**Background**

We are a young robotics company. University labs and road-race teams have asked us for a running bipedal humanoid robot that they can train, enter in events and repair themselves. The first robots must reach them soon. We expect to change shapes between batches as their reports come in. We plan 50 robots a year.

**Goals**

- 24 driven axes over legs, waist, arms and neck.
- Run at 8 km/h on flat asphalt.
- Land on one leg with twice the robot's weight, the knee bent by up to 50 degrees.
- Hold 1 kg in each hand at full reach.
- Run for 45 minutes on a charge at a mean draw of 500 W. A helper changes the energy store at the roadside within three minutes, with one hand tool.
- See the road from 1.2 m ahead of the body.

**Constraints**

- At most 1.55 m tall, standing in shoes.
- At most 40 kg ready to run, so that two people can lift it.
- 48 V supply.
- It wears ordinary running shoes, EU 40, which users replace when worn.
- A stop button on the body removes power from all drives even if one contact or switch fails. The computer keeps logging.
- It will fall. A backward fall from standing must not damage the energy store.
- Outdoor use on dry roads with the odd puddle, 0 to 35 °C.
- Parts and bought units cost at most €25,000 a robot.

The maker is a general engineering firm with sheet-metal work, welding, machining, grinding and several kinds of printing in house. Casting, moulding, forging, gear cutting, heat treatment, coating, painting and circuit assembly are available from regular suppliers.

# The design

**What a landing asks of the leg**

I size the leg at the mass limit. Twice the weight of 40 kg is 40 × 9.81 × 2 = 785 N on one foot. I choose 320 mm each for thigh and shank and put the ankle 85 mm above the road. The hips then stand at 725 mm and the crown at 1,397 mm.

With the knee bent by 50 degrees and the force passing from foot to hip, the knee stands 320 × sin 25° = 135 mm off that line. It needs 106 N m. The hips lie 106 mm from the middle, so a foot that lands under the body's midline asks 785 × 0.106 = 83 N m of hip roll. At 8 km/h the standing leg turns at 2.22 / 0.725 = 3.1 rad/s, or 29 rpm. I allow three times that for the swinging leg.

**Twenty-four drives for the money**

€25,000 over 24 axes is €1,042 an axis, before battery, computer, sensors and frame. Complete hollow drives would use up most of that. I buy frameless motors, gear sets and bearings instead, and build one kind of module in five sizes: four large, two long, three medium, four for the calves and eleven small. Their housings, flanges and rotor hubs are turned from 7075 bar, which needs no tooling.

The cables should pass through the joints, where a fall can't tear them off. That rules out planetary gears. In the large drive, a single stage of 35 to 1 inside a 51 mm ring leaves a sun of 51 / 34 = 1.5 mm. Two equal stages leave 10.4 mm, still less than the 12.6 mm cable tube. A cycloidal set has room for the tube, so I use that, and count on 90% efficiency.

The large motor peaks at 3.9 N m, so the knee gets 3.9 × 35 × 0.9 = 122 N m (I round drive torques down), at up to 5,530 / 35 = 158 rpm. The long drive gives hip roll 3.5 × 27 × 0.9 = 85 N m, just over its need if the 90% holds. Hip pitch uses the large drive, held to 92 N m by its driver. I estimate a straight leg's inertia at 0.9 kg m², so this brings it to 87 rpm in about 0.09 s. Hip and waist yaw have 51 N m; running trials must show whether that is enough.

**Keeping weight out of the shank**

A knee drive on the knee axis would be simplest. But its motor, gear set and output bearing alone weigh 0.92 kg, and I want them near the hip. I set the drive 133 mm above the knee and turn the shank through a crank and link, both levers 31 mm long. The controller limits the link to 4.5 kN. That allows the full 122 N m from 40 to 95 degrees of bend and 53 N m at the ends of travel. Below 40 degrees a landing's demand stays under that limit.

The link runs beside the knee, so the nearer of the two knee bearings carries between two and three times its force. Full-complement needle cups rated at 25 kN static cover even three times, 13.5 kN. Crank, shaft and pins are case-hardened steel, because the needles run directly on them.

At the ankle, one drive for each axis would leave pitch with a single calf motor: 40 N m at the crank and 45 N m at the foot. I put two drives in the calf and let both work the foot through rods. Moving together they pitch it, with 1.55 × 29 × 0.9 × 2 × 25 / 22 = 91 N m. Moving against each other they roll it, with 55 N m. The 91 N m carries 785 N at up to 116 mm ahead of the ankle. With the cranks level, each rod pulls 1.84 kN on an overhung pin, so these drives have a larger output bearing, seated in the shank frame itself.

The waist works the same way. Two small drives of 27 N m, on 22 mm cranks with rods 40 mm behind the joint and 50 mm to each side, give 98 N m in pitch and 122 N m in roll. Direct drives would have to be of the large size.

**Arms, head and feet**

A 1 kg load sits 415 mm from the shoulder and asks 4.1 N m. The arm, estimated at 2.4 kg with its centre no further out than 200 mm, adds 4.7 N m. The small drive is rated at 0.42 × 25 × 0.9 = 9.4 N m and peaks at 27, so I use it for every arm axis and the neck. Fists are fixed; no axis is left for wrists.

The depth camera looks down by 25 degrees, from 1,363 mm up. Its field is 58 degrees high, but the lower lip of its hood, about 15 mm ahead of the lens and 7.5 mm below its axis, cuts the view at 27 degrees. The lowest ray then meets the road 1.1 m ahead. A lidar hangs in the open face of the head.

A milled foot frame carries the load under the ball of the foot. Printed nylon round it fills the shoe, so that the laces and heel grip as they do on a foot.

**Frame and covers without moulds**

The frame is 7075, milled from the solid, because its shapes will change between batches. Left and right legs share their hip brackets, yokes and shank frames; of the legs' metal frames, only those of the thighs are handed. Pins locate the main joints, so a leg can come off and go back without being aligned again.

The painted covers have 45 different shapes. Even at €3,000 a mould they would cost €135,000, or €2,700 for each of the first 50 robots. I print them in PA12 with 2 mm walls. Vents at the back of the pelvis and legs let the drives' heat out.

**Power, stop and falls**

The pack holds 470 Wh at 48 V. It slides between two rails in the back. A hatch with an aluminium guard behind it closes the bay with two M3 screws.

Two transistor switches in series feed the drives, each opened by its own contact of the stop button. The computer is fed ahead of them. The button sits in a well, and its head ends 2.5 mm short of the guard's outer face.

A leg draws about 12 A rms. Its loom has two supply pairs, because one plug contact takes 7 A. The wires lie loose where they pass through a joint, so each twists by itself, and a tie or a plug holds them on both sides.

**Putting it together**

Each module is built and tested on the bench. The pelvis comes first, then the legs from the hip down, waist, torso, arms and head. Looms are threaded joint by joint. Most covers, the shoes and the battery go on last. A worn shoe needs only unlacing. Most drives come out after their covers and the next link; those in the pelvis need its sides off too.

**Check against the brief**

- 24 driven axes: met, with 12 in the legs, 3 in the waist, 8 in the arms and 1 in the neck.
- Height: met, 1,397 of 1,550 mm.
- Mass: not shown. I estimate 35 of the 40 kg; the parts' masses must be added up and the robot weighed.
- 8 km/h: to be tested. The hips reach up to 158 rpm where I allow 87; the speeds that a stride asks of knees and ankles must still be worked out.
- Landing: not shown. While the load lies between the ankle and 116 mm ahead of it, the knee needs 106 of its 122 N m, but hip roll 83 of 85, and that thin margin hangs on the assumed efficiency. The gear set's losses must be measured and the landing tested at 40 kg; if hip roll falls short, it needs a stronger motor. A landing on the heel's edge would ask more than the knee has. The controller must therefore set the foot down flat and, after a misstep, let the ankle give until it lies flat; to be tested. Fatigue of the frame is to be tested. I estimate a reversed 100 MPa at the roots of the pelvis saddle's legs at 2.3 times body weight, where the anodised alloy bears about 130.
- 1 kg in each hand: it takes 8.8 of the drives' 9.4 N m rated, which isn't sure while the arm's mass and the efficiency are estimates, and the fixed fists can't grip. Missed, unless the load is strapped on. Each fist needs a slot and a strap for it, light enough for the 0.6 N m left; the arm is to be weighed first.
- 48 V: met, by a 48 V pack with 13 cells in series and motors wound for it.
- 45 minutes: 470 / 500 gives 56 minutes on paper; the 500 W and the pack's capacity at 0 °C are to be tested.
- Battery change: one key and two screws; the time is to be tested.
- View of the road: 1.1 m as drawn; to be tested with the real lens.
- EU 40 shoes: drawn to fit; to be tested on bought pairs.
- Stop: met on paper by the two switches and two contacts, which so far cut at once; to be tested with the crouch and with a delay of its own for each switch.
- Backward fall: to be tested.
- Puddles and temperature: to be tested. The vented covers keep off some splashes, not rain.
- €25,000: not costed; the parts list must be priced before release. Home-built modules, shared brackets and printed covers serve it.

Some weak spots stay open. There are no brakes, so the robot must crouch before power is cut, and the stop button lets it collapse. To keep its 35 kg off whoever pressed it, the button must first call up a crouch, then cut power through both its channels even if the computer hangs, and the legs must still fold slowly after that. The delay has to be set in trials on a hoist. A hard fall can bend an arm; I estimate that it yields at about 470 N sideways on the fist. Its weakest bracket must be thickened, or the buyer asked whether a bent arm may be replaced after such a fall. The thigh meets the hip drum 12 degrees inward and a hanging arm meets the flank at 6, so the controller stops short of both. Beyond about 35 degrees toes-up, the shin presses on the laces; the ankle's range still runs to 45, so the controller must stop it sooner or the shank's front cover be cut back.

I release no robot until the stop, the straps, the landing and the backward fall have passed their trials. The model doesn't have these changes yet: its fists lack slots and straps, its stop has neither crouch nor delay, and it holds no control for the landing.

design.py (build123d, millimetres) builds the pieces and their assembly, and ends with product, the parts list, where each made piece names the folder of its shop programs. Its other words: bodies: what moves as one, the first standing still; joins: how the copies of a body hold; joints: a tree, each at 0 in the pose drawn; loops: pins that close a linkage; couples: gears, screws, belts and cables; order: each copy with the way it comes from, and how far; show: about six seconds of the product at work; yearly: how many are made in a year; spec: the ratings, loads, sizes and flows of such a product; drives: what moves each axis; tools: tool points with their payload; balances: it walks, flies, swims or balances; harnesses: wires and cables with their ends, holds and runs, cut to length. Part 1 of 5:

FILE: design.py
"""Running humanoid with 24 driven axes. Each link is drawn upright about its own joint, for the left side: x outward, y backward, z up."""

import math
from collections import defaultdict
from contextlib import contextmanager
from dataclasses import dataclass, replace
from functools import cache

from build123d import *


# ---------------------------------------------------------------- skeleton
HIP_HEIGHT = 676.7
HIP_X = 106
THIGH = 320
SHANK = 320
SOLE = 85  # ankle above the road, in shoes
WAIST_Z = 150  # centre of the waist's cross above the hip axis
SHOULDER_X = 148
SHOULDER_Z = 432
UPPER_ARM = 200
FOREARM = 140

SIDES = {"left": 1, "right": -1}
# Degrees from upright standing; forward, outward, bent and toes-up are positive.
STRIDE = {
    "left": {"hip pitch": 50, "hip roll": -7, "hip yaw": -1, "knee": 39, "ankle pitch": 21, "ankle roll": -6, "shoulder pitch": -40, "shoulder roll": 14, "arm yaw": 10, "elbow": 90},
    "right": {"hip pitch": -15, "hip roll": -3, "hip yaw": 3, "knee": 41, "ankle pitch": -22, "ankle roll": 11, "shoulder pitch": 13, "shoulder roll": 17, "arm yaw": -3, "elbow": 113},
}
RANGES = {
    "waist yaw": (-70, 70), "waist roll": (-12, 12), "waist pitch": (-10, 20), "neck": (-80, 80),
    "hip pitch": (-90, 90), "hip roll": (-20, 45), "hip yaw": (-45, 45), "knee": (0, 135), "ankle pitch": (-35, 45), "ankle roll": (-25, 25),
    "shoulder pitch": (-60, 150), "shoulder roll": (-10, 120), "arm yaw": (-90, 90), "elbow": (0, 125),
}  # each joint's own travel
# Inward, the thigh meets the hip drum at -12 and a hanging arm the flank at -6; the controller stops short of both

# ---------------------------------------------------------------- skin
WALL = 2
SEAM = 0.5
VENT, VENT_PITCH = 3, 8
# Where an opening crosses a wall at a flat angle, its lip is cut back to a land of about 1 mm
THIGH_LIPS = [(1, -316), (-1, -311)]  # beside the knee caps: side, height
HOLLOW_LIPS, SHIN_LIPS = (31, (36, -212.5)), (58, (-7, 0))  # round the knee drive and behind the shin's tongue: diameter, centre
KNEE_SLOPE, CALF_LIP = (-2, -26), [(27.5, 22), (26, 35), (22.5, 47.5), (15, 54.8), (0, 57)]  # behind the knee: the top of the slope, then x and how far down it
FOREARM_LIP, ELBOW_LIP = -13.5, [(16.5, -177), (19.5, -155)]  # y under the elbow's discs; y and z above them
SHOULDER_LIP = [(-16, -30), (-9.5, -20), (-4.3, 2), (-7.7, 20), (-15.5, 32)]  # over the arm's slot, seen from above
UPRIGHT = Plane(origin=(0, 0, 0), x_dir=(0, 0, 1), z_dir=(0, 1, 0))  # rows: z, x from and to, y from and to, fullness (back, front), y of the widest line
SIDEWAYS = Plane(origin=(0, 0, 0), x_dir=(1, 0, 0), z_dir=(0, 1, 0))  # rows: x, -z from and to, y from and to
LENGTHWAYS = Plane(origin=(0, 0, 0), x_dir=(0, -1, 0), z_dir=(0, 0, 1))  # rows: -y, x from and to, z from and to
BACKWARD = Plane(origin=(0, 0, 0), x_dir=(0, 1, 0), z_dir=(1, 0, 0))  # rows: y, z from and to, x from and to

THIGH_BAND = (0.42, 0.07)  # a flat band down the front, as a share of the width, and how sharp its creases are; a narrow one is a ridge
SKINS = {
    "torso": dict(rows=[(161, -64, 64, -56, 64, 3.6, 0), (180, -79, 79, -64, 71, 3.6, 0), (222, -103, 103, -75, 80, 3.6, 0), (250, -105, 105, -79, 86, (4.4, 3.6), 0), (320, -105, 105, -84, 89, (5, 3.6), 0),
                        (360, -105, 105, -86, 87, (4.2, 3.5), 0), (395, -109, 109, -81, 83, 3.4, 0), (432, -110, 110, -69, 73, 3.4, 0), (458, -108, 108, -54, 59, 3.2, 0), (472, -105, 105, -40, 45, 3, 0), (479, -96, 96, -24, 29, 2.6, 0)]),
    "pelvis": dict(rows=[(-61, -84, 84, -62, 62, 5, 0), (40, -82, 82, -63, 63, 3.4, 0), (76, -78, 78, -62, 62, 2.4, 0), (90, -70, 70, -58, 59, 2.5, 0), (101, -61, 61, -53, 55, 2.6, 0)], start=(61, "y"),
                   facets=[((0, -56, 91), (0, -2, 1)), *[((s * 46, -48, 80), (s * 5, -8, 3)) for s in (1, -1)]]),
    "head": dict(rows=[(514, -26, 26, -44, 28, 2.3, 0), (526, -39, 39, -54, 42, 2.4, 0), (550, -47, 47, -60, 54, 2.6, 0), (590, -52, 52, -63, 62, 2.7, 0), (620, -54, 54, -64, 65, 2.7, 0), (640, -51, 51, -61, 62, 2.7, 0),
                       (656, -44, 44, -52, 54, 2.6, 0), (667, -33, 33, -38, 40, 2.4, 0), (672, -17, 17, -19, 21, 2.2, 0)]),
    "face": dict(rows=[(-70, -43, 43, 538, 614, 4), (-30, -33, 33, 549, 612, 4), (0, -32, 32, 550, 612, 4), (30, -32, 32, 549, 612, 4), (50, -36, 36, 541, 613, 3.8), (70, -43, 43, 526, 614, 3.4)], at=LENGTHWAYS),
    "hip": dict(rows=[(-39.5, -42, 43, -160, 43, 2.1, 0), (-25, -43, 50, -160, 43, 2.1, -2), (0, -43, 56, -160, 43, 2.1, -6), (22, -43, 52, -160, 43, 2.1, -4), (38, -38, 42, -160, 36, 2.1, -4), (48, -27, 29, -160, 24, 2.1, -6), (53, -13, 14, -160, 8, 2.1, -10)], at=BACKWARD),
    "yoke": dict(rows=[(-126, -52, 44, -63, 52, 2.8, 0), (-101, -58, 44, -63, 50, (2.7, 3), 8), (-92, -43, 43, -63, 47, (2.3, 2.8), 0), (-64, -42, 42, -63, 44, (2.2, 3), -2), (-32, -39, 41, -63, 20, (2.2, 3), -26), (39, -38, 39, -62, -10, (2.2, 3), -37)],
                 end=(38, "dome"), band=THIGH_BAND, ledge=(1, 2)),  # the inner side steps out over the yaw drive, between these rows
    "thigh": dict(rows=[(-366, -31, 33, -48.5, 45, 3.4, 0), (-305, -32, 34.5, -49, 45, 3.3, 0), (-270, -36, 37, -53, 49, 3.1, 0), (-228, -50.5, 41, -59, 57, (3.2, 2.8), 0), (-186, -52, 44, -63, 62, (3.4, 2.8), 0),
                        (-150, -52.5, 45, -63, 59, (3.1, 2.8), 0), (-127, -52, 44, -63, 52, 2.8, 0)], start=(46, "y"), band=THIGH_BAND),
    "shank": dict(rows=[(-280, -24, 24, -21, 30, (3, 2.6), 4), (-235, -28, 28, -33, 39, (4.2, 2.6), 5), (-190, -35, 35, -53, 45, (4.4, 3), 6), (-160, -37.5, 37.5, -57, 45, (4.8, 3.3), 6), (-105, -39, 39, -57, 43.5, (4.6, 3.1), 6), (-72, -38, 38, -53, 41, (3.8, 2.3), 4),
                        (-48, -33, 33, -39, 28, (3, 2.3), 2), (-31, -30, 30, -28, 22, (3, 2.8), 0), (-16, -27, 27, -37, 20, (3, 3), 0), (0, -24, 24, -41, 20, (3, 3.4), 0), (12, -22, 22, -39, 20, (3, 3.4), 0)],
                  band=(0.05, 0.1), fork=(-85, 0.0065)),  # the shin's ridge forks under the knee: from this height, by this share a millimetre
    "shoulder": dict(rows=[(-48, -45, 45, -45, 45, 2, 0), (-25, -44, 45, -45, 47, 2.3, 1), (0, -44, 46, -45, 48, 2.5, 2), (16, -39, 42, -44, 47, 2.6, 2), (28, -28, 31, -41, 44, 2.7, 2), (35, -13, 16, -36, 39, 2.8, 2)], at=SIDEWAYS),
    "arm": dict(rows=[(-118, -32, 32, -32, 39, (4.6, 2.2), 0), (-85, -32, 33, -33, 41, (4.3, 2.2), 0), (-56, -32, 34, -31, 42, (4.2, 2.4), 0), (-30, -33, 36, -30, 42, (4.2, 3.2), 2), (37, -35, 37, -30, 42, (4.5, 4), 2)], end=(36, "z")),
    "elbow": dict(rows=[(-186, -28, 30, -22, 22, 4.5, 0), (-160, -29, 31, -25, 26, 3.8, 0), (-135, -31, 32, -30, 35, (4, 2.8), 0), (-119, -32, 32, -32, 39, (4.6, 2.2), 0)]),
    "forearm": dict(rows=[(-140, -21, 21, -22, 22, 2.2, 0), (-110, -26, 27, -26, 28, 2.3, 0), (-72, -31, 34, -28, 33, 2.7, 0), (-42, -34, 36.5, -30, 34, 3.6, 0), (-8, -34, 36.5, -31, 33, 4.5, 0)]),
    "sole": dict(rows=[(-76, -18, 18, -70, -46, 3), (-66, -33, 33, -79, -42, 4), (-42, -43, 43, -83, -42, 5), (0, -41, 42, -83, -44, 5), (40, -42, 46, -83, -46, 5), (90, -56, 56, -82, -47, 5), (130, -53, 49, -74, -45, 5), (162, -41, 30, -60, -40, 4), (180, -26, 10, -48, -35, 3), (186, -15, -1, -43, -35, 2.5)], at=LENGTHWAYS),
    "upper": dict(rows=[(-70, -12, 12, -56, 2, 2.5, -40), (-61, -28, 28, -60, 10, 3, -42), (-40, -38, 38, -62, 8, 3.6, -44), (0, -38, 39, -62, 8, 3.6, -46), (42, -39, 42, -62, 20, 2.8, -48), (90, -51, 51, -62, -8, 2.4, -48), (130, -49, 45, -58, -17, 2.4, -46), (160, -38, 28, -50, -20, 2.3, -41), (179, -21, 5, -42, -28, 2.2, -37)], at=LENGTHWAYS),
    "palm": dict(rows=[(-84, -4, 22, -30, 30, 3.5), (-62, -14, 24, -33, 32, 3.2), (-40, -18, 21, -29, 27, 2.7), (-22, -16, 16, -18, 18, 2.2), (-10, -19, 19, -20, 20, 2.1), (0, -20, 20, -21, 21, 2.1)]),
}

# ---------------------------------------------------------------- fits and fasteners
PRESS = 0.02  # interference on a diameter
TIGHT = 0.03  # the same, of a ground pin in a reamed hole in aluminium
NIP = 0.04  # the bracket bears on the output bearing's outer ring by this much before it lands on the housing
SHIM = 0.2  # under that ring; it is chosen for the measured stack and bracket, so that the nip holds within 0.01
FLANGE_GAP = 0.2
SLIP = 0.04  # play on a diameter, also the gap for retaining compound
LEAD_IN = 0.4
ROOT = 0.5  # radius at the foot of a crank pin
PITCH = {2: 0.4, 2.5: 0.45, 3: 0.5, 4: 0.7, 5: 0.8, 6: 1}
CLEARANCE = {2: 2.4, 2.5: 2.9, 3: 3.4, 4: 4.5, 5: 5.5}
SUNK_HEAD = 2.24  # ISO 10642 head, in diameters
DRILL_POINT = 0.3  # of a 118 degree drill, in diameters
BOSS_D, BOSS_BORE, BOSS_FLOOR = 8.6, 6.2, 3  # cover bosses for M3
INSERT_D, INSERT_HOLE = 4, 6.5


# ---------------------------------------------------------------- joint modules
@dataclass(frozen=True)
class Drive:
    """A hollow joint module. z = 0 is its mounting face and +z its output; one socket faces +y, the other the bore."""

    name: str
    family: str  # its modules share output bearing, flange, driver and cap
    d: float
    motor: tuple  # stator diameter, stack, end winding, stator bore, rotor bore, bare rim
    stack_top: float
    bearing: tuple  # crossed rollers: bore, outside, width, rollers' circle
    rotor_bearing: tuple  # name, bore, outside
    gear_step: float  # where the ring gear steps down into the end winding
    bore: float  # cable way
    tube: float
    plate: float  # thickness of the bracket that carries it and clamps its bearing
    mounting: tuple  # thread, circle, count, screw length
    gear_dowels: tuple
    output: tuple  # thread, circle, angles, screw length
    pins: tuple  # angles of the two fitted drive pins, which have the screws' size and circle
    flange: float
    pad: float  # thickness of the bracket on its output
    shield: float  # its seat in the housing
    board: float
    board_screws: tuple  # unevenly spaced, as are the shield's screws beside them: both go on one way only
    socket_gap: float  # from the axis to the mouth of the socket that faces it
    encoders: tuple  # outside diameters of the rotor's and the output's magnet
    gear: tuple  # cycloidal: pins in the ring gear, eccentricity, pins' circle, outside
    torque: tuple  # motor: rated and peak N m, rpm, crest of the rated current
    grams: tuple  # stator, rotor, outer ring, inner ring, ring gear, carrier, eccentric shaft

    ratio = property(lambda self: self.gear[0] - 1)
    bearing_back = property(lambda self: PILOT - self.bearing[2])
    gear_front = property(lambda self: self.bearing_back - SHIM)
    in_frame = property(lambda self: self.bearing[1] > self.gear[3])  # a bearing too large for the housing sits in the link's frame
    opening = property(lambda self: round(self.bearing[3]) + 2)  # clear of the inner ring
    nose = property(lambda self: self.gear_front if self.in_frame else 0)
    stack_end = property(lambda self: self.stack_top - self.motor[1])
    anvil_way = property(lambda self: self.rotor_bearing[1] + 2 * SEAM)  # through flange and carrier, on to the end of the eccentric shaft
    cup_floor = property(lambda self: self.stack_top - CUP)
    shield_front = property(lambda self: self.stack_end - self.motor[2] - 1)
    shield_back = property(lambda self: self.shield_front - SHIELD)
    rear_bearing = property(lambda self: self.shield_back + DISH + LIP + WAVE_ROOM)
    board_top = property(lambda self: self.shield_back - BOARD)
    flange_top = property(lambda self: self.plate + SEAM + RECESS)
    screw_seat = property(lambda self: self.flange_top + self.output[0] - 1)
    lead_r = property(lambda self: self.board / 2 - 5)
    screw_aside = property(lambda self: math.degrees(2 * SHIELD_SCREW_ASIDE / self.shield))
    heavy = property(lambda self: self.family in ("Medium", "Large"))
    shrink = property(lambda self: 0.04 if self.heavy else 0.03)
    sockets = property(lambda self: {"Small": ("Nano-Fit",) * 2, "Calf": ("Micro-Fit 2", "GH4")}.get(self.family, ("Micro-Fit",) * 2))
    gap_pad = property(lambda self: {"Small": None, "Calf": "Calf gap pad"}.get(self.family, "Gap pad"))
    lead_pitch = property(lambda self: 4.8 if self.heavy else 4.2)


PILOT = 1.5  # the output bearing stands proud and centres the module in its bracket
RECESS = 1  # the output flange centres the next bracket
CUP, CUP_WALL, SPIGOT = 2.5, 1.5, 4  # the gear set reaches into the rotor's hub, where its shaft is pressed in
TUBE_SPOKES, TUBE_SPOKE = 3, 2  # count and width: a slotted sleeve passes between them and backs the shaft while the hub is pressed on
SHIELD, SHIELD_WEB, SHIELD_RIM = 4, 1.5, 1
DISH, LIP, WAVE_ROOM = 5, 1, 1  # the shield's hollow for the rotor's encoder, and the seat and working height of its wave washer
WAVE_WASHERS = {"Small": (18.6, 15.3, 0.25, 25), "Large": (25.6, 21.4, 0.3, 40)}  # outside, bore, strip, newtons
SHIELD_SCREW_ASIDE, SHIELD_SINK = 4, 0.1
BOARD = 1.6
CAP, CAP_WALL = 4, 1
# In the legs and the waist yaw, the driver's six transistors pass their heat through a pad to an aluminium cap: width, length, centre from the motor's leads
GAP_PADS, TRANSISTOR, GAP_PAD = {"Gap pad": (21, 14, 13.9), "Calf gap pad": (17, 8.5, 10.4)}, 1, 0.5
GEAR_DOWEL, GEAR_DOWEL_SINK = 3, 0.2
GEAR_DOWEL_HOLE = GEAR_DOWEL - PRESS
CARRIER_COLLAR = (3, 1.5)  # behind a bearing that is wider than the gear: shoulder, thickness
CALF_FLANGE, CALF_FLANGE_Z = (57, 6, 4.5), -20
BOARD_TIES, BOARD_TIE_ASIDE, TIE_HOLE = {"J1": (11.5, 0), "J2": (34, 90)}, 5.5, 2.8  # a large driver holds each loom between two holes: radius, angle
CAP_TIE_Y, CAP_TIE_SLOT = -11, (1.5, 3.1, 3)  # a small drive's cap holds it between two slots: from, to, length
CAP_SINK = 0.3  # the cap's screws lie under its face
GROOVE = 7  # for a loom
DRIVE_ROOM = 0.8  # on the diameter, where a rib runs up to a housing
ROTOR_BEARING_WIDTH = 5
# Each angle sensor has 40 mT or more from its own ring. The rotor's twenty poles leave under 1 mT at the output's sensor.
POLE_GAP, POLE_RING, OUTPUT_GAP, OUTPUT_RING = 2.2, (4, 2.3), 0.3, 2.5
AIR_GAP = 0.6
SOCKET_MOUTH = 20  # from the axis to the mouth of the outward socket
MOTOR_LEADS = ("PHA", "WINDING", "PHB", "PHC", "GND")  # three phases and the winding's thermistor
EFFICIENCY = 0.9

SIX_SCREWS, TWO_PINS = (0, 65, 115, 180, 230, 310), (32.5, 147.5)  # they leave a way for the loom
SMALL = Drive("Small", "Small", 56, (50, 14, 4, 35, 26, 1.6), -18, (25, 41, 8, 32.7), ("6800", 10, 19), -12, 6, 7.2, 4, (3, 48, 4, 10), (2, 10), (4, 18, (40, 140, 220, 320), 16), (0, 180),
              31, 6.5, 52.6, 52, (15, 135, 225), 12.5, (32, 11), (26, 0.4, 31.7, 41), (0.42, 1.2, 5000, 5.7), (112, 40, 29, 21, 32, 66, 4))
# The ankle's rod pulls with up to 1.84 kN, 22 in front of the rollers: 3.8 kN on a bearing that bears 8.4
CALF = replace(SMALL, name="Calf", family="Calf", motor=(50, 18, 4, 35, 26, 1.6), stack_top=-20, bearing=(30, 55, 10, 41.5), gear_step=-14, mounting=(4, 68, 4, 30), gear_dowels=(4, 8),
               gear=(30, 0.35, 31.7, 46), torque=(0.54, 1.55, 5600, 8.2), grams=(136, 51, 72, 48, 43, 88, 4))
MEDIUM = Drive("Medium", "Medium", 77, (70, 10, 5, 51, 40, 2), -21, (35, 60, 10, 46.8), ("6803", 17, 26), -13.8, 11, 12.6, 5.5, (4, 68, 6, 12), (6, 12), (5, 26, SIX_SCREWS, 20), TWO_PINS,
               44, 8, 73, 72, (15, 135, 235), 19, (48, 18), (28, 0.55, 45.8, 60), (0.75, 2.1, 4050, 8.3), (192, 52, 77, 53, 70, 160, 14))
LONG = replace(MEDIUM, name="Long", motor=(70, 18, 5, 51, 40, 2), torque=(1.25, 3.5, 4050, 13.5), grams=(263, 92, 77, 53, 70, 162, 14))
LARGE = Drive("Large", "Large", 92, (85, 13, 5.5, 63, 51, 2.2), -21, (40, 65, 10, 52), ("6803", 17, 26), -13.3, 11, 12.6, 5.5, (4, 78, 8, 12), (8, 16), (5, 32, SIX_SCREWS, 20), TWO_PINS,
              46, 8, 88, 84, (15, 135, 235), 25, (48, 18), (36, 0.5, 51, 65), (1.4, 3.9, 5530, 21), (332, 92, 93, 67, 105, 220, 14))
FAMILIES = {drive.name: drive for drive in (SMALL, CALF, MEDIUM, LARGE)}
HIP_PITCH_LIMIT = 92  # N m: its driver limits the current to this

# ---------------------------------------------------------------- frame
PELVIS_X = 53  # mounting faces of the hip pitch drives
PELVIS_TOP = 96  # mounting face of the waist yaw drive
SADDLE_Y, SADDLE_FOOT, SADDLE_LEG, SADDLE_WINDOW = 22, 58, 12, 68
SADDLE_ROOT, SADDLE_CRADLE_ROOT = 8, 1  # the hips' torques pass from the legs into the top, and change sides at every step
SADDLE_CRADLE = MEDIUM.d + 2 * SADDLE_CRADLE_ROOT  # the waist drive lies on the flat within the cradle's root
SADDLE_SCREWS, SADDLE_DOWELS = [(y, z) for y in (-15, 15) for z in (64, 87)], [(-15, 74), (15, 74)]
DOWELS = {"Large dowel": (6, 16), "Small dowel": (5, 12)}
DOWEL_HOLES = {name: d - PRESS for name, (d, _) in DOWELS.items()}  # in the piece that keeps the pins; the other is reamed H7
# Where a pair of holes comes from a jig, its second pin is relieved to two lands, which takes up 0.04 either way in their distance
DIAMOND_PINS = {"Large dowel": "Large diamond pin", "Small dowel": "Small diamond pin"}
DIAMOND_HEAD, DIAMOND_PLAY, DIAMOND = 5.5, 0.02, (1.5, 0.7)  # the rhombus's diagonals, in diameters
PELVIS_COVER_SCREW = (47, 81)  # x, z
TIE_IN, TIE_OUT, TIE_SCREW, TIE_WIDTH, TIE_ANGLE = 46.5, 54, 49.6, 12, 25
DRUM_R, DRUM_FROM, DRUM_SCREW_X = 57, 21, 34
IMU_Y, IMU_SCREW_X = 44.5, 9

ROLL_Y = -34  # mounting face of the hip roll drive
HIP_PAD_BACK, HIP_PAD_HALF = 30, 28
HIP_CRADLE_HALF, HIP_CRADLE_ROOT = 37.5, 1
HIP_TIE_Y, TIE_ASIDE, ROLL_CLOCK = 26, 7, 60  # the roll drive's socket is turned upward, where the loom has room for its loop
HIP_COVER_SCREWS = [(-42.6, z) for z in (-16, 16)]
YAW_Z = -113  # mounting face of the hip yaw drive
CHEEK_HALF, CHEEK_R, YOKE_TIE_Z = 28, 26, -48
CHEEK_RIB, YOKE_RIB, YOKE_RELIEF = 7, 8, 5.5  # the yoke's cheek and base bend under the whole hip pitch torque: both are thickened, and their corner is a round groove
CHEEK_FLOOR, THIGH_HUB = 5, 48
YOKE_FRONT_SCREWS = [(x, -60) for x in (-17, 17)]
YOKE_BACK, YOKE_BACK_SCREW_X = 39.5, 11

KNEE_DRIVE_Z = -187
THIGH_HALF, THIGH_BEAM = 12, 17.5
THIGH_RIM, THIGH_RIM_END = 24, -256  # the link bends the frame sideways, so the rim round the knee drive is deep
THIGH_TOP, THIGH_FLANGE, THIGH_PLAN = -134, 6, (-34, 27, -30, 30)
THIGH_SCREWS, THIGH_DOWELS = [(x, y) for x in (-28.5, 21) for y in (-24, 24)], [(22.5, -15), (22.5, 15)]  # a straight driver passes the rim
THIGH_FRONT_SCREWS, THIGH_BACK_SCREWS, THIGH_BACK = (-250, -272), [(-7, -152), (7, -152)], 46
KNEE_LEVER, KNEE_LEVER_ANGLE = 31, 22.5  # crank and shank lever are equal, so the knee turns as its drive does
KNEE_BEARING, LINK_BEARING, NEEDLE_PLAY = (25, 32, 12), (12, 16, 10), 0.03
THRUST_WASHER = (26, 40, 1.5)
KNEE_OUT, KNEE_PLAY, KNEE_BOSS, KNEE_CHEEK_R = 21.5, 0.1, 45, 19
KNEE_CAP_R, KNEE_CAP_FROM, KNEE_CAP_TO, KNEE_CAP_SCREW = 44.5, 21, 46, (6, 36.5)
SHAFT_CAP_D, SHAFT_CAP, SHAFT_HOLLOW = 30, 3, (16, 22)
LINK_EYE, LINK_BAR, PIN_COLLAR, PIN_CAP = 21, (10, 5), 15, 2

ANKLE_DRIVE_Y, ANKLE_DRIVES = 10, (-105, -164)
SHANK_FRONT, SHANK_BACK = ANKLE_DRIVE_Y + CALF_FLANGE_Z, ANKLE_DRIVE_Y + CALF.plate
SHANK_FRONT_SCREWS, SHANK_BACK_SCREW, SHANK_THROUGH_SCREW = [(x, -70) for x in (-19, 19)], -64, -219
SHANK_HALF = 31.5
FORK_IN, FORK_OUT = 11, 18  # the edges of the ankle's cheeks lie open to the hand, and are broken 0.3 on the mill
CROSS_D, CROSS_FLAT, ROLL_DROP = 26, 9.9, 17  # the ankle's roll pin passes under its pitch pin, so that both lie in forks
PIN_TIP = 10
SMALL_BUSH, LARGE_BUSH = (12, 14, 9, 20), (14, 16, 12, 22)  # bore, outside, length, flange
FOOT_BALL, HEEL_R = (15, 25, 0), 7
FOOT_BASE, FOOT_PLATE, FOOT_SPINE, LAST_RIM, INSOLE = -47, 4, 10, -39, -50
FOOT_PLAN = [(32, -135, 16), (32, -80, 30), (24, -50, 30), (24, 56, 16)]  # the frame reaches under the ball of the foot
FOOT_SCREWS = [(x, y) for y in (-104, -30, 40) for x in (-18, 18)]
LAST_SEAM, LAST_OPENING = 10, [(-58, 30), (-44, 7, 8), (-44, -13, 14), (46, -13, 12), (62, 30)]  # the ankle works between instep and heel
CRANK = 22
BALL_D, BALL_BORE, BALL_WIDTH, BALL_NIP = 17.5, 8, 15, 0.2  # a screw's head clamps each ball on its pin
BALL_THREAD, PIN_THREAD, SHAFT_THREAD = (5, 8.5), (3, 7), (4, 10.5)  # size and depth
ROD_END, ROD_THREAD, ROD_D, LOCK_NUT, STUD_SEAT = 30, 10, 6, 3, 12
WAIST_BALL = (50, 40, 120)
WAIST_DRIVE = (29, 23, 206)
RODS = {"Long push rod": 215, "Short push rod": 156, "Waist push rod": WAIST_DRIVE[2] - WAIST_BALL[2]}  # between ball centres

WAIST_PLATE_TOP = 110
POST_FOOT, POST_HALF = 14, 31
POST_SCREWS, POST_DOWELS = [(x, y) for x in (-23, 23) for y in (-11, 11)], [(-26, 0), (26, 0)]
BAR_SCREW_X, BAR_TOP = 16, 126
LUG_IN, LUG_OUT, LUG_SCREW_Y, LUG_FOOT = 20, 31, 18, 6
FLOOR_Z, DECK_Z, DECK_BACK = 164, 240, 70
FRAME = 8  # thickness of the torso's plates
FRAME_X, FRAME_Y = 88, 42
DECK_SCREWS = [(-56, 12), (-56, 22), (0, 17), (56, 12), (56, 22)]
COLLAR_Z = 461
SIDE_SCREWS = [(y, DECK_Z + FRAME / 2) for y in (-28, 0, 28)] + [(y, COLLAR_Z + FRAME / 2) for y in (-9, 9)]
FLANK_SCREWS = (262, 368)
BULKHEAD_X, WAIST_COLLAR_TOP, WAIST_COLLAR_SCREWS = 62, 228, [(15, 200), (15, 220)]
EDGE_SCREWS = (270, 378)  # board plate in front, back cover behind
RAIL_Z, RAIL_SCREW_Y = 296, 30
EYE_X = 62
BOARD_PLATE = 2.5
CHEST_SCREWS = [(x, z) for x in (-66, 66) for z in (256, 386)]
POWER_BOARD, POWER_BOARD_Z, SPACER = (112, 84), 292, 8
POWER_SCREWS = [(x, z) for x in (-51, 51) for z in (-30, 22)]
PEGS = {"Nano-Fit": (1.7, 3.2, 3.75), "Micro-Fit": (3, 4.6, 5.35), "Micro-Fit 2": (3, 4.6, 0)}  # the sockets' pegs: hole, behind the mouth, to each side
# The power board's outlets: socket, kind, mouth, the way it faces, fuse of each supply pin in A
BRANCHES = {
    "left leg": ("J2", "Micro-Fit", (24, -42), 270, 7), "right leg": ("J3", "Micro-Fit", (0, -42), 270, 7),
    "left arm": ("J4", "Nano-Fit", (56, -4), 0, 5), "right arm": ("J5", "Nano-Fit", (-56, -4), 180, 5),
    "waist": ("J6", "Nano-Fit", (-28, -42), 270, 5), "neck": ("J7", "Nano-Fit", (56, 10), 0, 3),
}
FAN_Z, FAN_PITCH, FAN_LEAD_HOLE = 368, 32, (30, 368)
COMPUTER, COMPUTER_Y = (100, 36, 56), -26
COMPUTER_SCREWS = [(x, FAN_Z + z) for x in (-44, 44) for z in (-20, 20)]
BATTERY, BATTERY_FLANGE = (140, 108, 84), 3
GUARD, GUARD_HALF = 2.5, 83
BATTERY_SOCKET = (8, 56, 341)
TIE_MOUNT = (10, 6, 3)
HATCH_SCREWS = [(x, RAIL_Z) for x in (-78.5, 78.5)]
# The buttons stand on a plate across the frame, in a well of the back; the stop's head ends short of the battery guard
BUTTON_PLATE, BUTTON_PLATE_SCREW_Z, BUTTON_WELL, WELL_WALL = 4, 391, (88, 48, 14), 3
SWITCH_Y, SWITCH_Z, STOP_X, BUTTON_X = FRAME_Y + BUTTON_PLATE, 409, -14, 26

NECK_Z, NECK_TOP, NECK_D, NECK_SCREW_CIRCLE = 465, 512, 75, 36
HEAD_FLOOR, HEAD_ROOF, HEAD_PLATE_Z, HEAD_PLATE = 518, 614, 648, 2
LIDAR_Y, CAMERA_Y, HEAD_TIE = 4, -37, (50.2, 4, 602)
LENS, LENS_TILT = (20, -51.5, 638), 25  # the camera looks down at the road, from close behind its window
PANE, PANE_THICK, PANE_GAP, PANE_LEDGE, HOOD_FLARE = (54, 11, 3), 1, 0.3, 1.3, 7  # flat and square to the lenses: width, height, corner
LIDAR_SCREWS = [(x, LIDAR_Y + y) for x in (-18, 18) for y in (-24, 24)]
CAMERA_SCREWS = [(x, CAMERA_Y) for x in (-20, 20)]
HEAD_PLATE_SCREWS, CROWN_SCREWS = [(-38, -8), (38, -8)], [(-18, 43), (18, 43)]
LIGHT_Z, LIGHT_Y, LIGHT_BOARD, LIGHT_SCREW_X = 621, -48, (62, 13), 27.5

SHOULDER_DRIVE_X = 92
ARM_ROLL_Y, ARM_YAW_Z, ELBOW_X = 25.5, -110, 20
ARM_RIB, ARM_BASE_RIB = 3, 4  # the plates that carry the arm's drives are thickened for a fall; the next bracket reaches through each with a hub
ARM_HUB, SHOULDER_FLOOR, ELBOW_FLOOR = 34, 4, 9
ARM_WEB, ARM_BACK, ARM_HALF, ARM_RIBS = 28.5, ARM_ROLL_Y + SMALL.plate + ARM_RIB, 24, [(17.5, 22.7), (21, 19.5)]  # the ribs step round the yaw drive: x, y
ARM_RIB_ROOT, ARM_UNDERCUT = 5.5, 6
SHOULDER_SCREWS, SHOULDER_EAR, SHOULDER_HALF = [(-43.6, z) for z in (-26, 26)], 6, 16
SHOULDER_EYE = (-12, -8)  # the small hole on top of each shoulder
ARM_SCREWS = [(x, -56.3) for x in (-13, 13)]
ELBOW_SCREWS, ELBOW_HALF, ELBOW_WEB, ELBOW_OUT = [(21, -134), (21, -154)], 13, 15, ELBOW_X + SMALL.plate + ARM_RIB
ELBOW_R = 35
FOREARM_SCREWS, SPAR_HALF = [(14, -72), (0, -116)], 12
FIST_SCREW_Y, WRIST = 15, 8


# ---------------------------------------------------------------- sculpted bodies
def section(x, y0, y1, z0, z1, n, mid, band):
    """The control points of the outline at x, three to a curve: y0 to y1 wide at height mid, z0 to z1 high. n: 2 an ellipse, 5 nearly square, above and below."""
    y, half, points = (y0 + y1) / 2, (y1 - y0) / 2, []
    for way, high, power, (flat, crease) in zip((1, -1), (z1 - mid, z0 - mid), n, ((0, 0), band)):
        k = (8 * 2 ** (-1 / power) - 4) / 3
        flank = [(1, k), (flat + (1 - flat) * k, 1 - crease)]
        top = [(flat * u / 3, 1) for u in ((3, 1, -1, -3) if flat else (0,))]
        points += [(x, y + way * u * half, mid + v * high) for u, v in ((1, 0), *flank, *top, *[(-u, v) for u, v in reversed(flank)])]
    return points


def closed_end(row, depth, how):
    """Two rows that close an end over depth: a "dome", or a barrel about "y" or "z"."""
    x, y0, y1, z0, z1, n, mid = row
    y, (fy, fz) = (y0 + y1) / 2, {"dome": (0.06, 0.06), "y": (1, 0.06), "z": (0.06, 1)}[how]
    return [(x, y + (y0 - y) * fy, y + (y1 - y) * fy, mid + (z0 - mid) * fz, mid + (z1 - mid) * fz, n, mid), (x + depth, *row[1:])]


def laid(rows, wall, start, end, shut, ledge):
    """The rows of a skin, or of the room inside its wall, which runs past each end that isn't shut and drops under a ledge."""
    rows = [(*r[:6], r[6] if len(r) > 6 else (r[3] + r[4]) / 2) for r in rows]
    near = [(rows[max(k - 1, 0)], rows[min(k + 1, len(rows) - 1)]) for k in range(len(rows))]
    rows = [(r[0], *(r[i] + wall * math.hypot(1, (b[i] - a[i]) / (b[0] - a[0])) * (1 if i % 2 else -1) for i in range(1, 5)), *r[5:]) for r, (a, b) in zip(rows, near)]
    rows = [(r[0] - wall, *r[1:]) if k in ledge else r for k, r in enumerate(rows)]
    for way, how, closed in ((1, start, shut[0]), (-1, end, shut[1])):
        first, rest = (rows[0], rows[1:]) if way > 0 else (rows[-1], rows[-2::-1])
        first = (first[0] + way * (wall if how or closed else -bool(wall)), *first[1:])
        rows = ((closed_end(first, way * (how[0] - wall), how[1]) if how else [first]) + rest)[::way]
    return rows


@cache
def skin(name, wall=0.0, shut=(False, False)):
    """A link's smooth outer body, lofted through its rows without overshoot; with wall, the room inside it."""
    form = SKINS[name]
    at, ends = form.get("at", UPRIGHT), (form.get("start"), form.get("end"))
    rows = laid(form["rows"], wall, *ends, shut, form.get("ledge", ()))
    rows = [(*r[:5], *(r[5] if isinstance(r[5], tuple) else (r[5], r[5])), r[6]) for r in rows]
    steps = [math.hypot(b[0] - a[0], max(abs(v - u) for u, v in zip(a[1:5], b[1:5]))) for a, b in zip(rows, rows[1:])]
    rates = [[(v - u) / h for u, v in zip(a, b)] for a, b, h in zip(rows, rows[1:], steps)]
    slopes = [[2 * p * q / (p + q) if p * q > 0 else 0 for p, q in zip(a, b)] for a, b in zip(rates, rates[1:])]
    first, last = ([(0.1 if i == 0 else 1.6) * r if how else 1.5 * r - s / 2 for i, (r, s) in enumerate(zip(rates[k], slopes[k]))] for k, how in zip((0, -1), ends))
    slopes, rings = [first, *slopes, last], []
    for k, h in enumerate(steps):
        reach = h * (0.39 if ends[0] and k == 0 or ends[1] and k == len(steps) - 1 else 1 / 3)
        rings += [rows[k], [v + reach * s for v, s in zip(rows[k], slopes[k])], [v - reach * s for v, s in zip(rows[k + 1], slopes[k + 1])]]
    (flat, crease), (fork, spread) = form.get("band", (0, 0)), form.get("fork", (0, 0))
    rings = [[at.from_local_coords(p) for p in section(*r[:5], (r[5], r[6]), r[7], (flat + spread * max(0, r[0] - fork), crease))] * 2 for r in (*rings, rows[-1])]
    curves = range(0, len(rings[0]) // 2, 3)
    faces = [Face.make_bezier_surface([ring[q:q + 4] for ring in rings[3 * k:3 * k + 4]]) for k in range(len(steps)) for q in curves]
    faces += [Face(Wire([Edge.make_bezier(*ring[q:q + 4]) for q in curves])) for ring in (rings[0], rings[-1])]
    body = Solid(Shell(faces))
    for point, out in form.get("facets", []):
        body = body.split(Plane(point, z_dir=out).offset(-wall), Keep.BOTTOM)
    return body


# ---------------------------------------------------------------- sketches and features
X, Y, Z = Vector(1, 0, 0), Vector(0, 1, 0), Vector(0, 0, 1)
CUT = Mode.SUBTRACT
FAR = 300


def facing(point, out, up=None):
    """A place on a face: its z points out of the face, its y along up."""
    return Location(Plane(point, x_dir=None if up is None else up.cross(out), z_dir=out))


def outline(*corners):
    """A polygon; a third number rounds that corner."""
    with BuildSketch() as sketch:
        with BuildLine():
            Polyline(*[c[:2] for c in corners], close=True)
        make_face()
        for u, v, radius in (c for c in corners if len(c) > 2):
            fillet(sketch.vertices().sort_by_distance((u, v))[0], radius)
    return sketch.sketch


def symmetric(*corners):
    """An outline from its right half."""
    return outline(*corners, *[(-c[0], *c[1:]) for c in reversed(corners)])


def rectangle(u0, u1, v0, v1, radius=0):
    with BuildSketch() as sketch:
        with Locations(((u0 + u1) / 2, (v0 + v1) / 2)):
            RectangleRounded(abs(u1 - u0), abs(v1 - v0), radius) if radius else Rectangle(abs(u1 - u0), abs(v1 - v0))
    return sketch.sketch


def disc(d, *centres):
    with BuildSketch() as sketch:
        with Locations(*(centres or [(0, 0)])):
            Circle(d / 2)
    return sketch.sketch


def lever(a, b):
    """Two circles (u, v, radius) and the tangents between them."""
    way, spread = math.atan2(b[1] - a[1], b[0] - a[0]), math.acos((a[2] - b[2]) / math.dist(a[:2], b[:2]))
    on = lambda c, turn: (c[0] + c[2] * math.cos(way + turn), c[1] + c[2] * math.sin(way + turn))
    with BuildSketch() as sketch:
        with BuildLine():
            ThreePointArc(on(a, spread), on(a, math.pi), on(a, -spread))
            Line(on(a, -spread), on(b, -spread))
            ThreePointArc(on(b, -spread), on(b, 0), on(b, spread))
            Line(on(b, spread), on(a, spread))
        make_face()
    return sketch.sketch


def curved(curve, *corners):
    """A spline, closed by straight lines through the corners."""
    with BuildSketch() as sketch:
        with BuildLine():
            Spline(*curve)
            Polyline(curve[-1], *corners, curve[0])
        make_face()
    return sketch.sketch


def prism(sketch, axis, start, end, mode=Mode.ADD):
    """Extrudes along "x" (a sketch in y, z), "y" (in x, z) or "z" (in x, y)."""
    plane, way = {"x": (Plane.YZ, X), "y": (Plane.XZ, Y), "z": (Plane.XY, Z)}[axis]
    return extrude(sketch.moved(Pos(way * start) * plane.location), amount=end - start, dir=way, mode=mode)


def turned(profile, mode=Mode.ADD, at=Location()):
    """Revolves a profile of (radius, z) about z."""
    return revolve(outline(*profile).moved(at * Plane.XZ.location), Axis.Z.located(at), mode=mode)


def ring(inside, outside, z0, z1):
    return [(inside / 2, z0), (outside / 2, z0), (outside / 2, z1), (inside / 2, z1)]


@cache
def hole_form(steps):
    with BuildPart() as form:
        turned([(0, -steps[0][1]), *[(d / 2, -depth) for d, depth in steps], *([(0, -steps[-1][1])] if steps[-1][0] else [])])
    return form.part


def holes(places, *steps):
    """Stepped holes, each step a (diameter, depth) from the mouth inward."""
    form = hole_form(steps)
    with Locations(*places):
        add(form, mode=CUT)


def plain_holes(places, d, depth):
    holes(places, (d, 0), (d, depth))


def sunk_holes(places, thread, depth):
    head, d = SUNK_HEAD * thread, CLEARANCE[thread]
    holes(places, (head, 0), (d, (head - d) / 2), (d, depth))


def tapped_holes(places, thread, depth):
    core, drilled = thread - PITCH[thread], depth + 3 * PITCH[thread]
    holes(places, (thread, 0), (thread, depth), (core, depth), (core, drilled), (0, drilled + core / 2 * math.tan(math.radians(20))))


def seats(places, d, depth):
    holes(places, (d + 2 * LEAD_IN, 0), (d, LEAD_IN), (d, depth))


def round_places(circle, angles, z=0):
    return [Rot(Z=angle) * Pos(circle / 2, 0, z) for angle in angles]


def mounting_places(drive, z):
    _, circle, count, _ = drive.mounting
    return round_places(circle, [(k + 0.5) * 360 / count for k in range(count)], z)


def drive_pin_holes(drive, at, start, end):
    """Reamed, with the lead-in toward the module."""
    seats([at * p * Rot(X=180) for p in round_places(drive.output[1], drive.pins, start)], drive.output[0], end - start)


def drive_seat(drive, at, pocket=0, lead_in=True, extra=0):
    """Where a module is bolted on: opening for the flange, pilot that clamps the bearing, screws, and a pocket for the housing. extra thickens the plate."""
    if drive.in_frame:
        mouth = drive.nose + SEAM
        seats([at * Pos(0, 0, -pocket) * Rot(X=180)], drive.d + SLIP, pocket + mouth)
        seats([at * Pos(0, 0, mouth) * Rot(X=180)], drive.bearing[1] - drive.shrink, PILOT - NIP - mouth)
    else:
        if pocket:
            plain_holes([at], drive.d + 1, pocket)
        (seats if lead_in else plain_holes)([at * Rot(X=180)], drive.bearing[1] + SLIP, PILOT - NIP)
    plain_holes([at * Rot(X=180)], drive.opening, drive.plate + extra)
    sunk_holes([at * p for p in mounting_places(drive, drive.plate + extra)], drive.mounting[0], drive.plate + extra + pocket * drive.in_frame)


def output_pad(drive, at, groove=0, extra=0, floor=0):
    """Where a bracket sits on a module's flange: recess, cable hole, sunk screw heads, drive pins, and a cable groove toward -y. extra thickens the pad, floor what lies under the heads."""
    thread, circle, angles, _ = drive.output
    back, top, seat = drive.plate + SEAM, drive.plate + SEAM + drive.pad + extra, drive.screw_seat + floor
    seats([at * Pos(0, 0, back) * Rot(X=180)], drive.flange, RECESS)
    plain_holes([at * Pos(0, 0, top)], drive.bore + 2, top - back)
    if top > seat:
        plain_holes([at * Pos(0, 0, top)], circle + 2 * thread + 1, top - seat)
    plain_holes([at * p for p in round_places(circle, angles, seat)], CLEARANCE[thread], seat - back)
    drive_pin_holes(drive, at, drive.flange_top, seat)
    if groove:
        bed = drive.flange_top + 1 + floor
        extrude(rectangle(-GROOVE / 2, GROOVE / 2, 0, -groove).moved(at * Pos(0, 0, bed)), amount=top - bed, dir=Plane(at).z_dir, mode=CUT)


def fork_bores(at, out=FORK_OUT):
    seats([at * Pos(0, 0, out)], SMALL_BUSH[0], out)
    plain_holes([at], PIN_TIP, FORK_OUT)


def mirrored(shape):
    with BuildPart() as piece:
        add(shape)
        mirror(about=Plane.YZ, mode=Mode.REPLACE)
    return piece.part


# ---------------------------------------------------------------- pieces of a joint module
def housing_profile(drive):
    out, front, stator, c = drive.d / 2, (drive.gear[3] - drive.shrink) / 2, (drive.motor[0] + SLIP) / 2, LEAD_IN
    web, chamber, shield, back, nose = drive.motor[3] / 2 + 0.5, drive.motor[0] / 2 - 0.8, drive.shield / 2, drive.board_top, drive.nose
    collar = ring(drive.d, drive.mounting[1] + 2 * CALF_FLANGE[2] + 1, CALF_FLANGE_Z, CALF_FLANGE_Z - CALF_FLANGE[1]) * drive.in_frame
    return [(front + c, nose), (out - c, nose), (out, nose - c), *collar, (out, back + c), (out - c, back), (shield + c, back), (shield, back + c), (shield, drive.shield_front), (stator + c, drive.shield_front),
            (stator, drive.shield_front + c), (stator, drive.stack_top), (chamber, drive.stack_top), (chamber, drive.gear_step - 1.2), (web, drive.gear_step - 1.2), (web, drive.gear_step), (front, drive.gear_step), (front, nose - c)]


def gear_dowel_places(drive, depth=0):
    """Radial, between the mounting screws. The holes are reamed on into the ring gear once it is shrunk in, so that the dowels have no lash."""
    count = drive.gear_dowels[0]
    return [Rot(Z=k * 360 / count) * facing((drive.d / 2 - depth, 0, (drive.gear_front + drive.gear_step) / 2), X) for k in range(count)]


def shield_screw_places(drive, radius):
    """Radial, each beside one of the board's screws."""
    return [Rot(Z=angle - drive.screw_aside) * facing((radius, 0, drive.shield_back + SHIELD / 2), X, Z) for angle in drive.board_screws]


def housing(drive):
    with BuildPart() as piece:
        turned(housing_profile(drive))
        if drive.in_frame:
            square, thick, corner = CALF_FLANGE
            prism(rectangle(-square / 2, square / 2, -square / 2, square / 2, corner), "z", -FAR, FAR, Mode.INTERSECT)
            plain_holes(mounting_places(drive, CALF_FLANGE_Z), drive.mounting[0], thick)
        else:
            tapped_holes(mounting_places(drive, 0), drive.mounting[0], 10)
        plain_holes(gear_dowel_places(drive), GEAR_DOWEL_HOLE, (drive.d - drive.gear[3]) / 2 + 1)
        head = 2 * SUNK_HEAD + 2 * SHIELD_SINK
        holes(shield_screw_places(drive, drive.d / 2), (head, 0), (CLEARANCE[2], (head - CLEARANCE[2]) / 2), (CLEARANCE[2], 3))
    return piece.part


def flange_profile(drive):
    bore, spigot, out, top, c = drive.anvil_way / 2, drive.bearing[0] / 2, (drive.flange - SLIP) / 2, drive.flange_top, LEAD_IN
    clamp = [(spigot + 4, PILOT), (spigot + 4, drive.plate), (out, drive.plate)] if drive.in_frame else [(out, PILOT)]
    return [(bore, FLANGE_GAP), (spigot - c, FLANGE_GAP), (spigot, FLANGE_GAP + c), (spigot, PILOT), *clamp, (out, top - c), (out - c, top), (bore + c, top), (bore, top - c)]


def output_flange(drive):
    thread, circle, angles, _ = drive.output
    with BuildPart() as piece:
        turned(flange_profile(drive))
        plain_holes(round_places(circle, angles, drive.flange_top), CLEARANCE[thread], drive.flange_top)
        drive_pin_holes(drive, Location(), FLANGE_GAP, drive.flange_top)
    return piece.part


def hub_profile(drive):
    shaft, rim, bore, top, c = drive.rotor_bearing[1] / 2, (drive.motor[4] - SLIP) / 2, drive.tube / 2 + 0.4, drive.stack_top + 1, 0.3
    cup, floor = drive.motor[4] / 2 - CUP_WALL, drive.cup_floor
    journal, shoulder, end = shaft + PRESS / 4, drive.rear_bearing + ROTOR_BEARING_WIDTH, drive.shield_back + OUTPUT_GAP + OUTPUT_RING + SEAM
    return [(cup, top), (rim + 1.5, top), (rim + 1.5, drive.stack_top), (rim, drive.stack_top), (rim, shoulder + SEAM + c), (rim - c, shoulder + SEAM), (shaft + 1.2, shoulder + SEAM), (shaft + 1.2, shoulder),
            (journal, shoulder), (journal, end + c), (journal - c, end), (bore, end), (bore, floor - SPIGOT), (shaft, floor - SPIGOT), (shaft, floor - c), (shaft + c, floor), (cup, floor)]


def rotor_hub(drive):
    with BuildPart() as piece:
        turned(hub_profile(drive))
    return piece.part


def shield_profile(drive):
    """The gear set's own bearings locate the rotor; the rear one floats in this seat against a wave washer."""
    seat, spigot, dish, front, back, c = (drive.rotor_bearing[2] + PRESS) / 2, (drive.shield - SLIP) / 2, drive.encoders[0] / 2 + 0.6, drive.shield_front, drive.shield_back, LEAD_IN
    top, floor, lip = drive.rear_bearing + ROTOR_BEARING_WIDTH - 0.3, back + DISH, drive.rotor_bearing[1] / 2 + 2
    return [(seat + c, top), (seat + 2, top), (seat + 2, floor + SHIELD_WEB), (dish + SHIELD_WEB, floor + SHIELD_WEB), (dish + SHIELD_WEB, front), (spigot - c, front), (spigot, front - c), (spigot, back),
            (dish, back), (dish, floor), (lip, floor), (lip, floor + LIP), (seat, floor + LIP), (seat, top - c)]


def board_screw_places(drive, z):
    return [p * Rot(X=180) for p in round_places(drive.board - 7, drive.board_screws, z)]


def lugs(drive, circle, radius, angles):
    """Round-ended, from beyond the rim inward: each as two circles (x, y, radius)."""
    return [[(p.position.X, p.position.Y, radius) for p in ends] for ends in zip(round_places(circle, angles), round_places(2 * drive.d, angles))]


def shield_lugs(drive):
    """Each takes a screw of the board and one of the housing."""
    return lugs(drive, drive.board - 4, 5, [angle - drive.screw_aside / 2 for angle in drive.board_screws])


def room_between(reach, lugs_, corner):
    with BuildSketch() as room:
        Circle(reach - corner)
        for ends in lugs_:
            add(lever(*[(x, y, r + corner) for x, y, r in ends]), mode=CUT)
        offset(amount=corner)
    return room.sketch


def end_shield(drive):
    with BuildPart() as piece:
        turned(shield_profile(drive))
        # Room for the sockets' pins; the board stands on three lugs
        prism(room_between(drive.shield / 2 - SHIELD_RIM, shield_lugs(drive), 2.2), "z", drive.shield_back, drive.shield_front - SHIELD_WEB, CUT)
        prism(lever(*[(2 * s * drive.lead_pitch, -drive.lead_r, 2.1) for s in (-1, 1)]), "z", drive.shield_back, drive.shield_front, CUT)  # phase and thermistor leads
        plain_holes(board_screw_places(drive, drive.shield_back), 2.5, SHIELD)
        tapped_holes(shield_screw_places(drive, drive.shield / 2), 2, 4)
    return piece.part


def peg_holes(kind, mouth, faces):
    d, behind, aside = PEGS[kind]
    plain_holes([Pos(*mouth, BOARD) * Rot(Z=faces) * Pos(-behind, y) for y in {aside, -aside}], d, BOARD)


def tie_holes(drive):
    return [Rot(Z=angle) * Pos(radius, s * BOARD_TIE_ASIDE, BOARD) for radius, angle in BOARD_TIES.values() for s in (1, -1) if drive is LARGE]


def driver_board(drive):
    """Drawn parts side up; it is turned over about y to sit on the shield."""
    with BuildPart() as piece:
        turned(ring(drive.bore + 3, drive.board, 0, BOARD))
        plain_holes(round_places(drive.board - 7, [180 - a for a in drive.board_screws], BOARD), 2.7, BOARD)
        peg_holes(drive.sockets[0], (drive.socket_gap, 0), 180)
        if drive.sockets[1] in PEGS:
            peg_holes(drive.sockets[1], (0, SOCKET_MOUTH), 90)
        if ties := tie_holes(drive):
            plain_holes(ties, TIE_HOLE, BOARD)
        plain_holes([Pos(k * drive.lead_pitch, -drive.lead_r, BOARD) for k in range(-2, 3)], 1.6 if drive.heavy else 0.85, BOARD)
    return piece.part


def cap_profile(drive):
    top, out = drive.board_top - CAP, drive.d / 2
    return [(0, top), (out - 1.5, top), (out, top + 1.5), (out, drive.board_top), (0, drive.board_top)]


def bridge_land(pad, y=0):
    width, length, _ = GAP_PADS[pad]
    return rectangle(-width / 2, width / 2, y - length / 2, y + length / 2, 1)


def drive_cap(drive):
    top, half = drive.board_top - CAP, {"Small": 7, "Calf": 6}.get(drive.family, 12)
    with BuildPart() as piece:
        turned(cap_profile(drive))
        prism(room_between(drive.shield / 2, lugs(drive, drive.board - 7, 3.1, drive.board_screws), 2.2), "z", top + CAP_WALL, drive.board_top, CUT)
        if drive.gap_pad:
            prism(bridge_land(drive.gap_pad, GAP_PADS[drive.gap_pad][2] - drive.lead_r), "z", top + CAP_WALL, drive.board_top - TRANSISTOR - GAP_PAD)
        else:
            start, end, length = CAP_TIE_SLOT
            for s in (1, -1):
                prism(rectangle(s * start, s * end, CAP_TIE_Y - length / 2, CAP_TIE_Y + length / 2), "z", top, top + CAP_WALL, CUT)
        inward = -drive.socket_gap - 12.5
        prism(outline((inward, -half, 2.2), (half, -half, 5), (half, drive.d), (-half, drive.d), (-half, half), (inward, half, 2.2)), "z", top, drive.board_top, CUT)  # both sockets and the bore
        head = 2.5 * SUNK_HEAD + 2 * CAP_SINK
        holes(board_screw_places(drive, top), (head, 0), (CLEARANCE[2.5], (head - CLEARANCE[2.5]) / 2), (CLEARANCE[2.5], CAP))
    return piece.part


def gap_pad(name):
    with BuildPart() as piece:
        prism(bridge_land(name), "z", 0, GAP_PAD)
    return piece.part

def stator(drive):
    d, _, winding, bore, _, rim = drive.motor
    inner, outer, top, end = bore / 2 + 1.3, d / 2 - rim, drive.stack_top, drive.stack_end
    with BuildPart() as piece:
        turned([(bore / 2, top), (inner, top), (inner, top + winding - 1), (inner + 1, top + winding), (outer - 1, top + winding), (outer, top + winding - 1), (outer, top), (d / 2 - 0.3, top), (d / 2, top - 0.3),
                (d / 2, end), (outer, end), (outer, end - winding + 1), (outer - 1, end - winding), (inner + 1, end - winding), (inner, end - winding + 1), (inner, end), (bore / 2, end)])
    return piece.part


def plain_ring(inside, outside, z0, z1, edge=0):
    with BuildPart() as piece:
        turned(ring(inside, outside, z0, z1))
        if edge:
            chamfer(piece.edges().filter_by(GeomType.CIRCLE), edge)
    return piece.part


def magnet_rotor(drive):
    return plain_ring(drive.motor[4], drive.motor[3] - 2 * AIR_GAP, drive.stack_end, drive.stack_top, 0.3)


def bearing_outer(drive):
    return plain_ring(drive.bearing[3] + 0.1, drive.bearing[1], drive.bearing_back, PILOT, 0.3)


def bearing_inner(drive):
    return plain_ring(drive.bearing[0], drive.bearing[3], drive.bearing_back, PILOT, 0.3)


def bearing_shim(drive):
    return plain_ring(drive.opening, drive.bearing[1] - 0.2, drive.gear_front, drive.bearing_back)


def ring_gear(drive):
    """Its pins lie half sunk in the bore."""
    out, nose, room, front, end = drive.gear[3] / 2, drive.motor[3] / 2, drive.gear[2] / 2, drive.gear_front, drive.stack_top + 1.5
    collar, floor = drive.bearing[0] / 2 + CARRIER_COLLAR[0] + SEAM, drive.bearing_back - CARRIER_COLLAR[1] - SEAM
    mouth = [(room, floor), (collar, floor), (collar, front)] if drive.in_frame else [(room, front - 1), (room + 1, front)]
    with BuildPart() as piece:
        turned([*mouth, (out, front), (out, drive.gear_step + LEAD_IN), (out - LEAD_IN, drive.gear_step), (nose, drive.gear_step), (nose, end), (room, end)])
        plain_holes(gear_dowel_places(drive, GEAR_DOWEL_SINK), GEAR_DOWEL_HOLE, drive.gear_dowels[1] + SEAM)
    return piece.part


def output_carrier(drive):
    """With its two cycloid discs, the eccentric shaft's bearings, the drive pins, and the tube that guards the cables and turns the output encoder."""
    thread, circle, angles, length = drive.output
    spigot, cage, rear, shaft = drive.bearing[0] / 2, drive.gear[2] / 2 - SEAM, drive.motor[4] / 2 - CUP_WALL - SEAM, drive.anvil_way / 2
    discs, back, front, end = drive.stack_top + 1.5, drive.cup_floor + SEAM, drive.bearing_back + 2 + SEAM, drive.shield_back + OUTPUT_GAP
    collar = ring(2 * cage, 2 * (spigot + CARRIER_COLLAR[0]), drive.bearing_back, drive.bearing_back - CARRIER_COLLAR[1])
    shoulder = collar[1:] if drive.in_frame else collar[:1]
    with BuildPart() as piece:
        turned([(drive.bore / 2, -LEAD_IN), (drive.bore / 2 + LEAD_IN, 0), (spigot - LEAD_IN, 0), (spigot, -LEAD_IN), (spigot, drive.bearing_back), *shoulder, (cage, discs), (rear, discs), (rear, back), (shaft, back), (shaft, front),
                (drive.tube / 2, front), (drive.tube / 2, end), (drive.bore / 2, end, 0.5)])
        with BuildSketch():  # windows for the press's anvil
            Circle(shaft)
            Circle(drive.tube / 2, mode=CUT)
            with PolarLocations(drive.tube / 2, TUBE_SPOKES):
                Rectangle(drive.tube, TUBE_SPOKE, mode=CUT)
        extrude(amount=front, mode=CUT)
        for place in round_places(circle, drive.pins):
            tip = drive.screw_seat - 0.2
            turned([(0, 0), (thread / 2, 0), (thread / 2, tip - 0.3), (thread / 2 - 0.3, tip), (0, tip)], at=place)
        plain_holes(round_places(circle, angles), thread, length - drive.screw_seat + 1.5)
    return piece.part


def eccentric_shaft(drive):
    return plain_ring(drive.tube + 0.8, drive.rotor_bearing[1] + 2 * PRESS, drive.cup_floor - SPIGOT, drive.bearing_back + 2, 0.3)


def rotor_magnet(drive):
    """A ring of poles on a steel disc, from the board's back; the disc's hub stops on the bearing."""
    bore, out, (width, height), web = (drive.rotor_bearing[1] + SLIP) / 2, drive.encoders[0] / 2, POLE_RING, OUTPUT_GAP + OUTPUT_RING + SEAM
    return revolved((bore, web), (out - width, web), (out - width, POLE_GAP), (out, POLE_GAP), (out, POLE_GAP + height), (bore + 1.2, POLE_GAP + height), (bore + 1.2, DISH + LIP + WAVE_ROOM), (bore, DISH + LIP + WAVE_ROOM))


def output_magnet(drive):
    return plain_ring(drive.tube + SLIP, drive.encoders[1], OUTPUT_GAP, OUTPUT_GAP + OUTPUT_RING)


def wave_washer(drive):
    return plain_ring(*WAVE_WASHERS[drive.name][1::-1], 0, WAVE_ROOM)


def bearing_ring(bore, outside, width, outer):
    split = bore + 0.32 * (outside - bore)
    return plain_ring(split + 0.1, outside, 0, width, 0.3) if outer else plain_ring(bore, split, 0, width, 0.3)


# ---------------------------------------------------------------- where the modules sit: (housing in its link, output in the next link)
def hip_pitch_at(s=1):
    return facing((s * PELVIS_X, 0, 0), X * s, Z), facing((s * (PELVIS_X - HIP_X), 0, 0), X * s, -Y)


def hip_roll_at(s=1):
    return facing((0, ROLL_Y, 0), -Y, X * -s) * Rot(Z=-s * ROLL_CLOCK), facing((0, ROLL_Y, 0), -Y, Z)
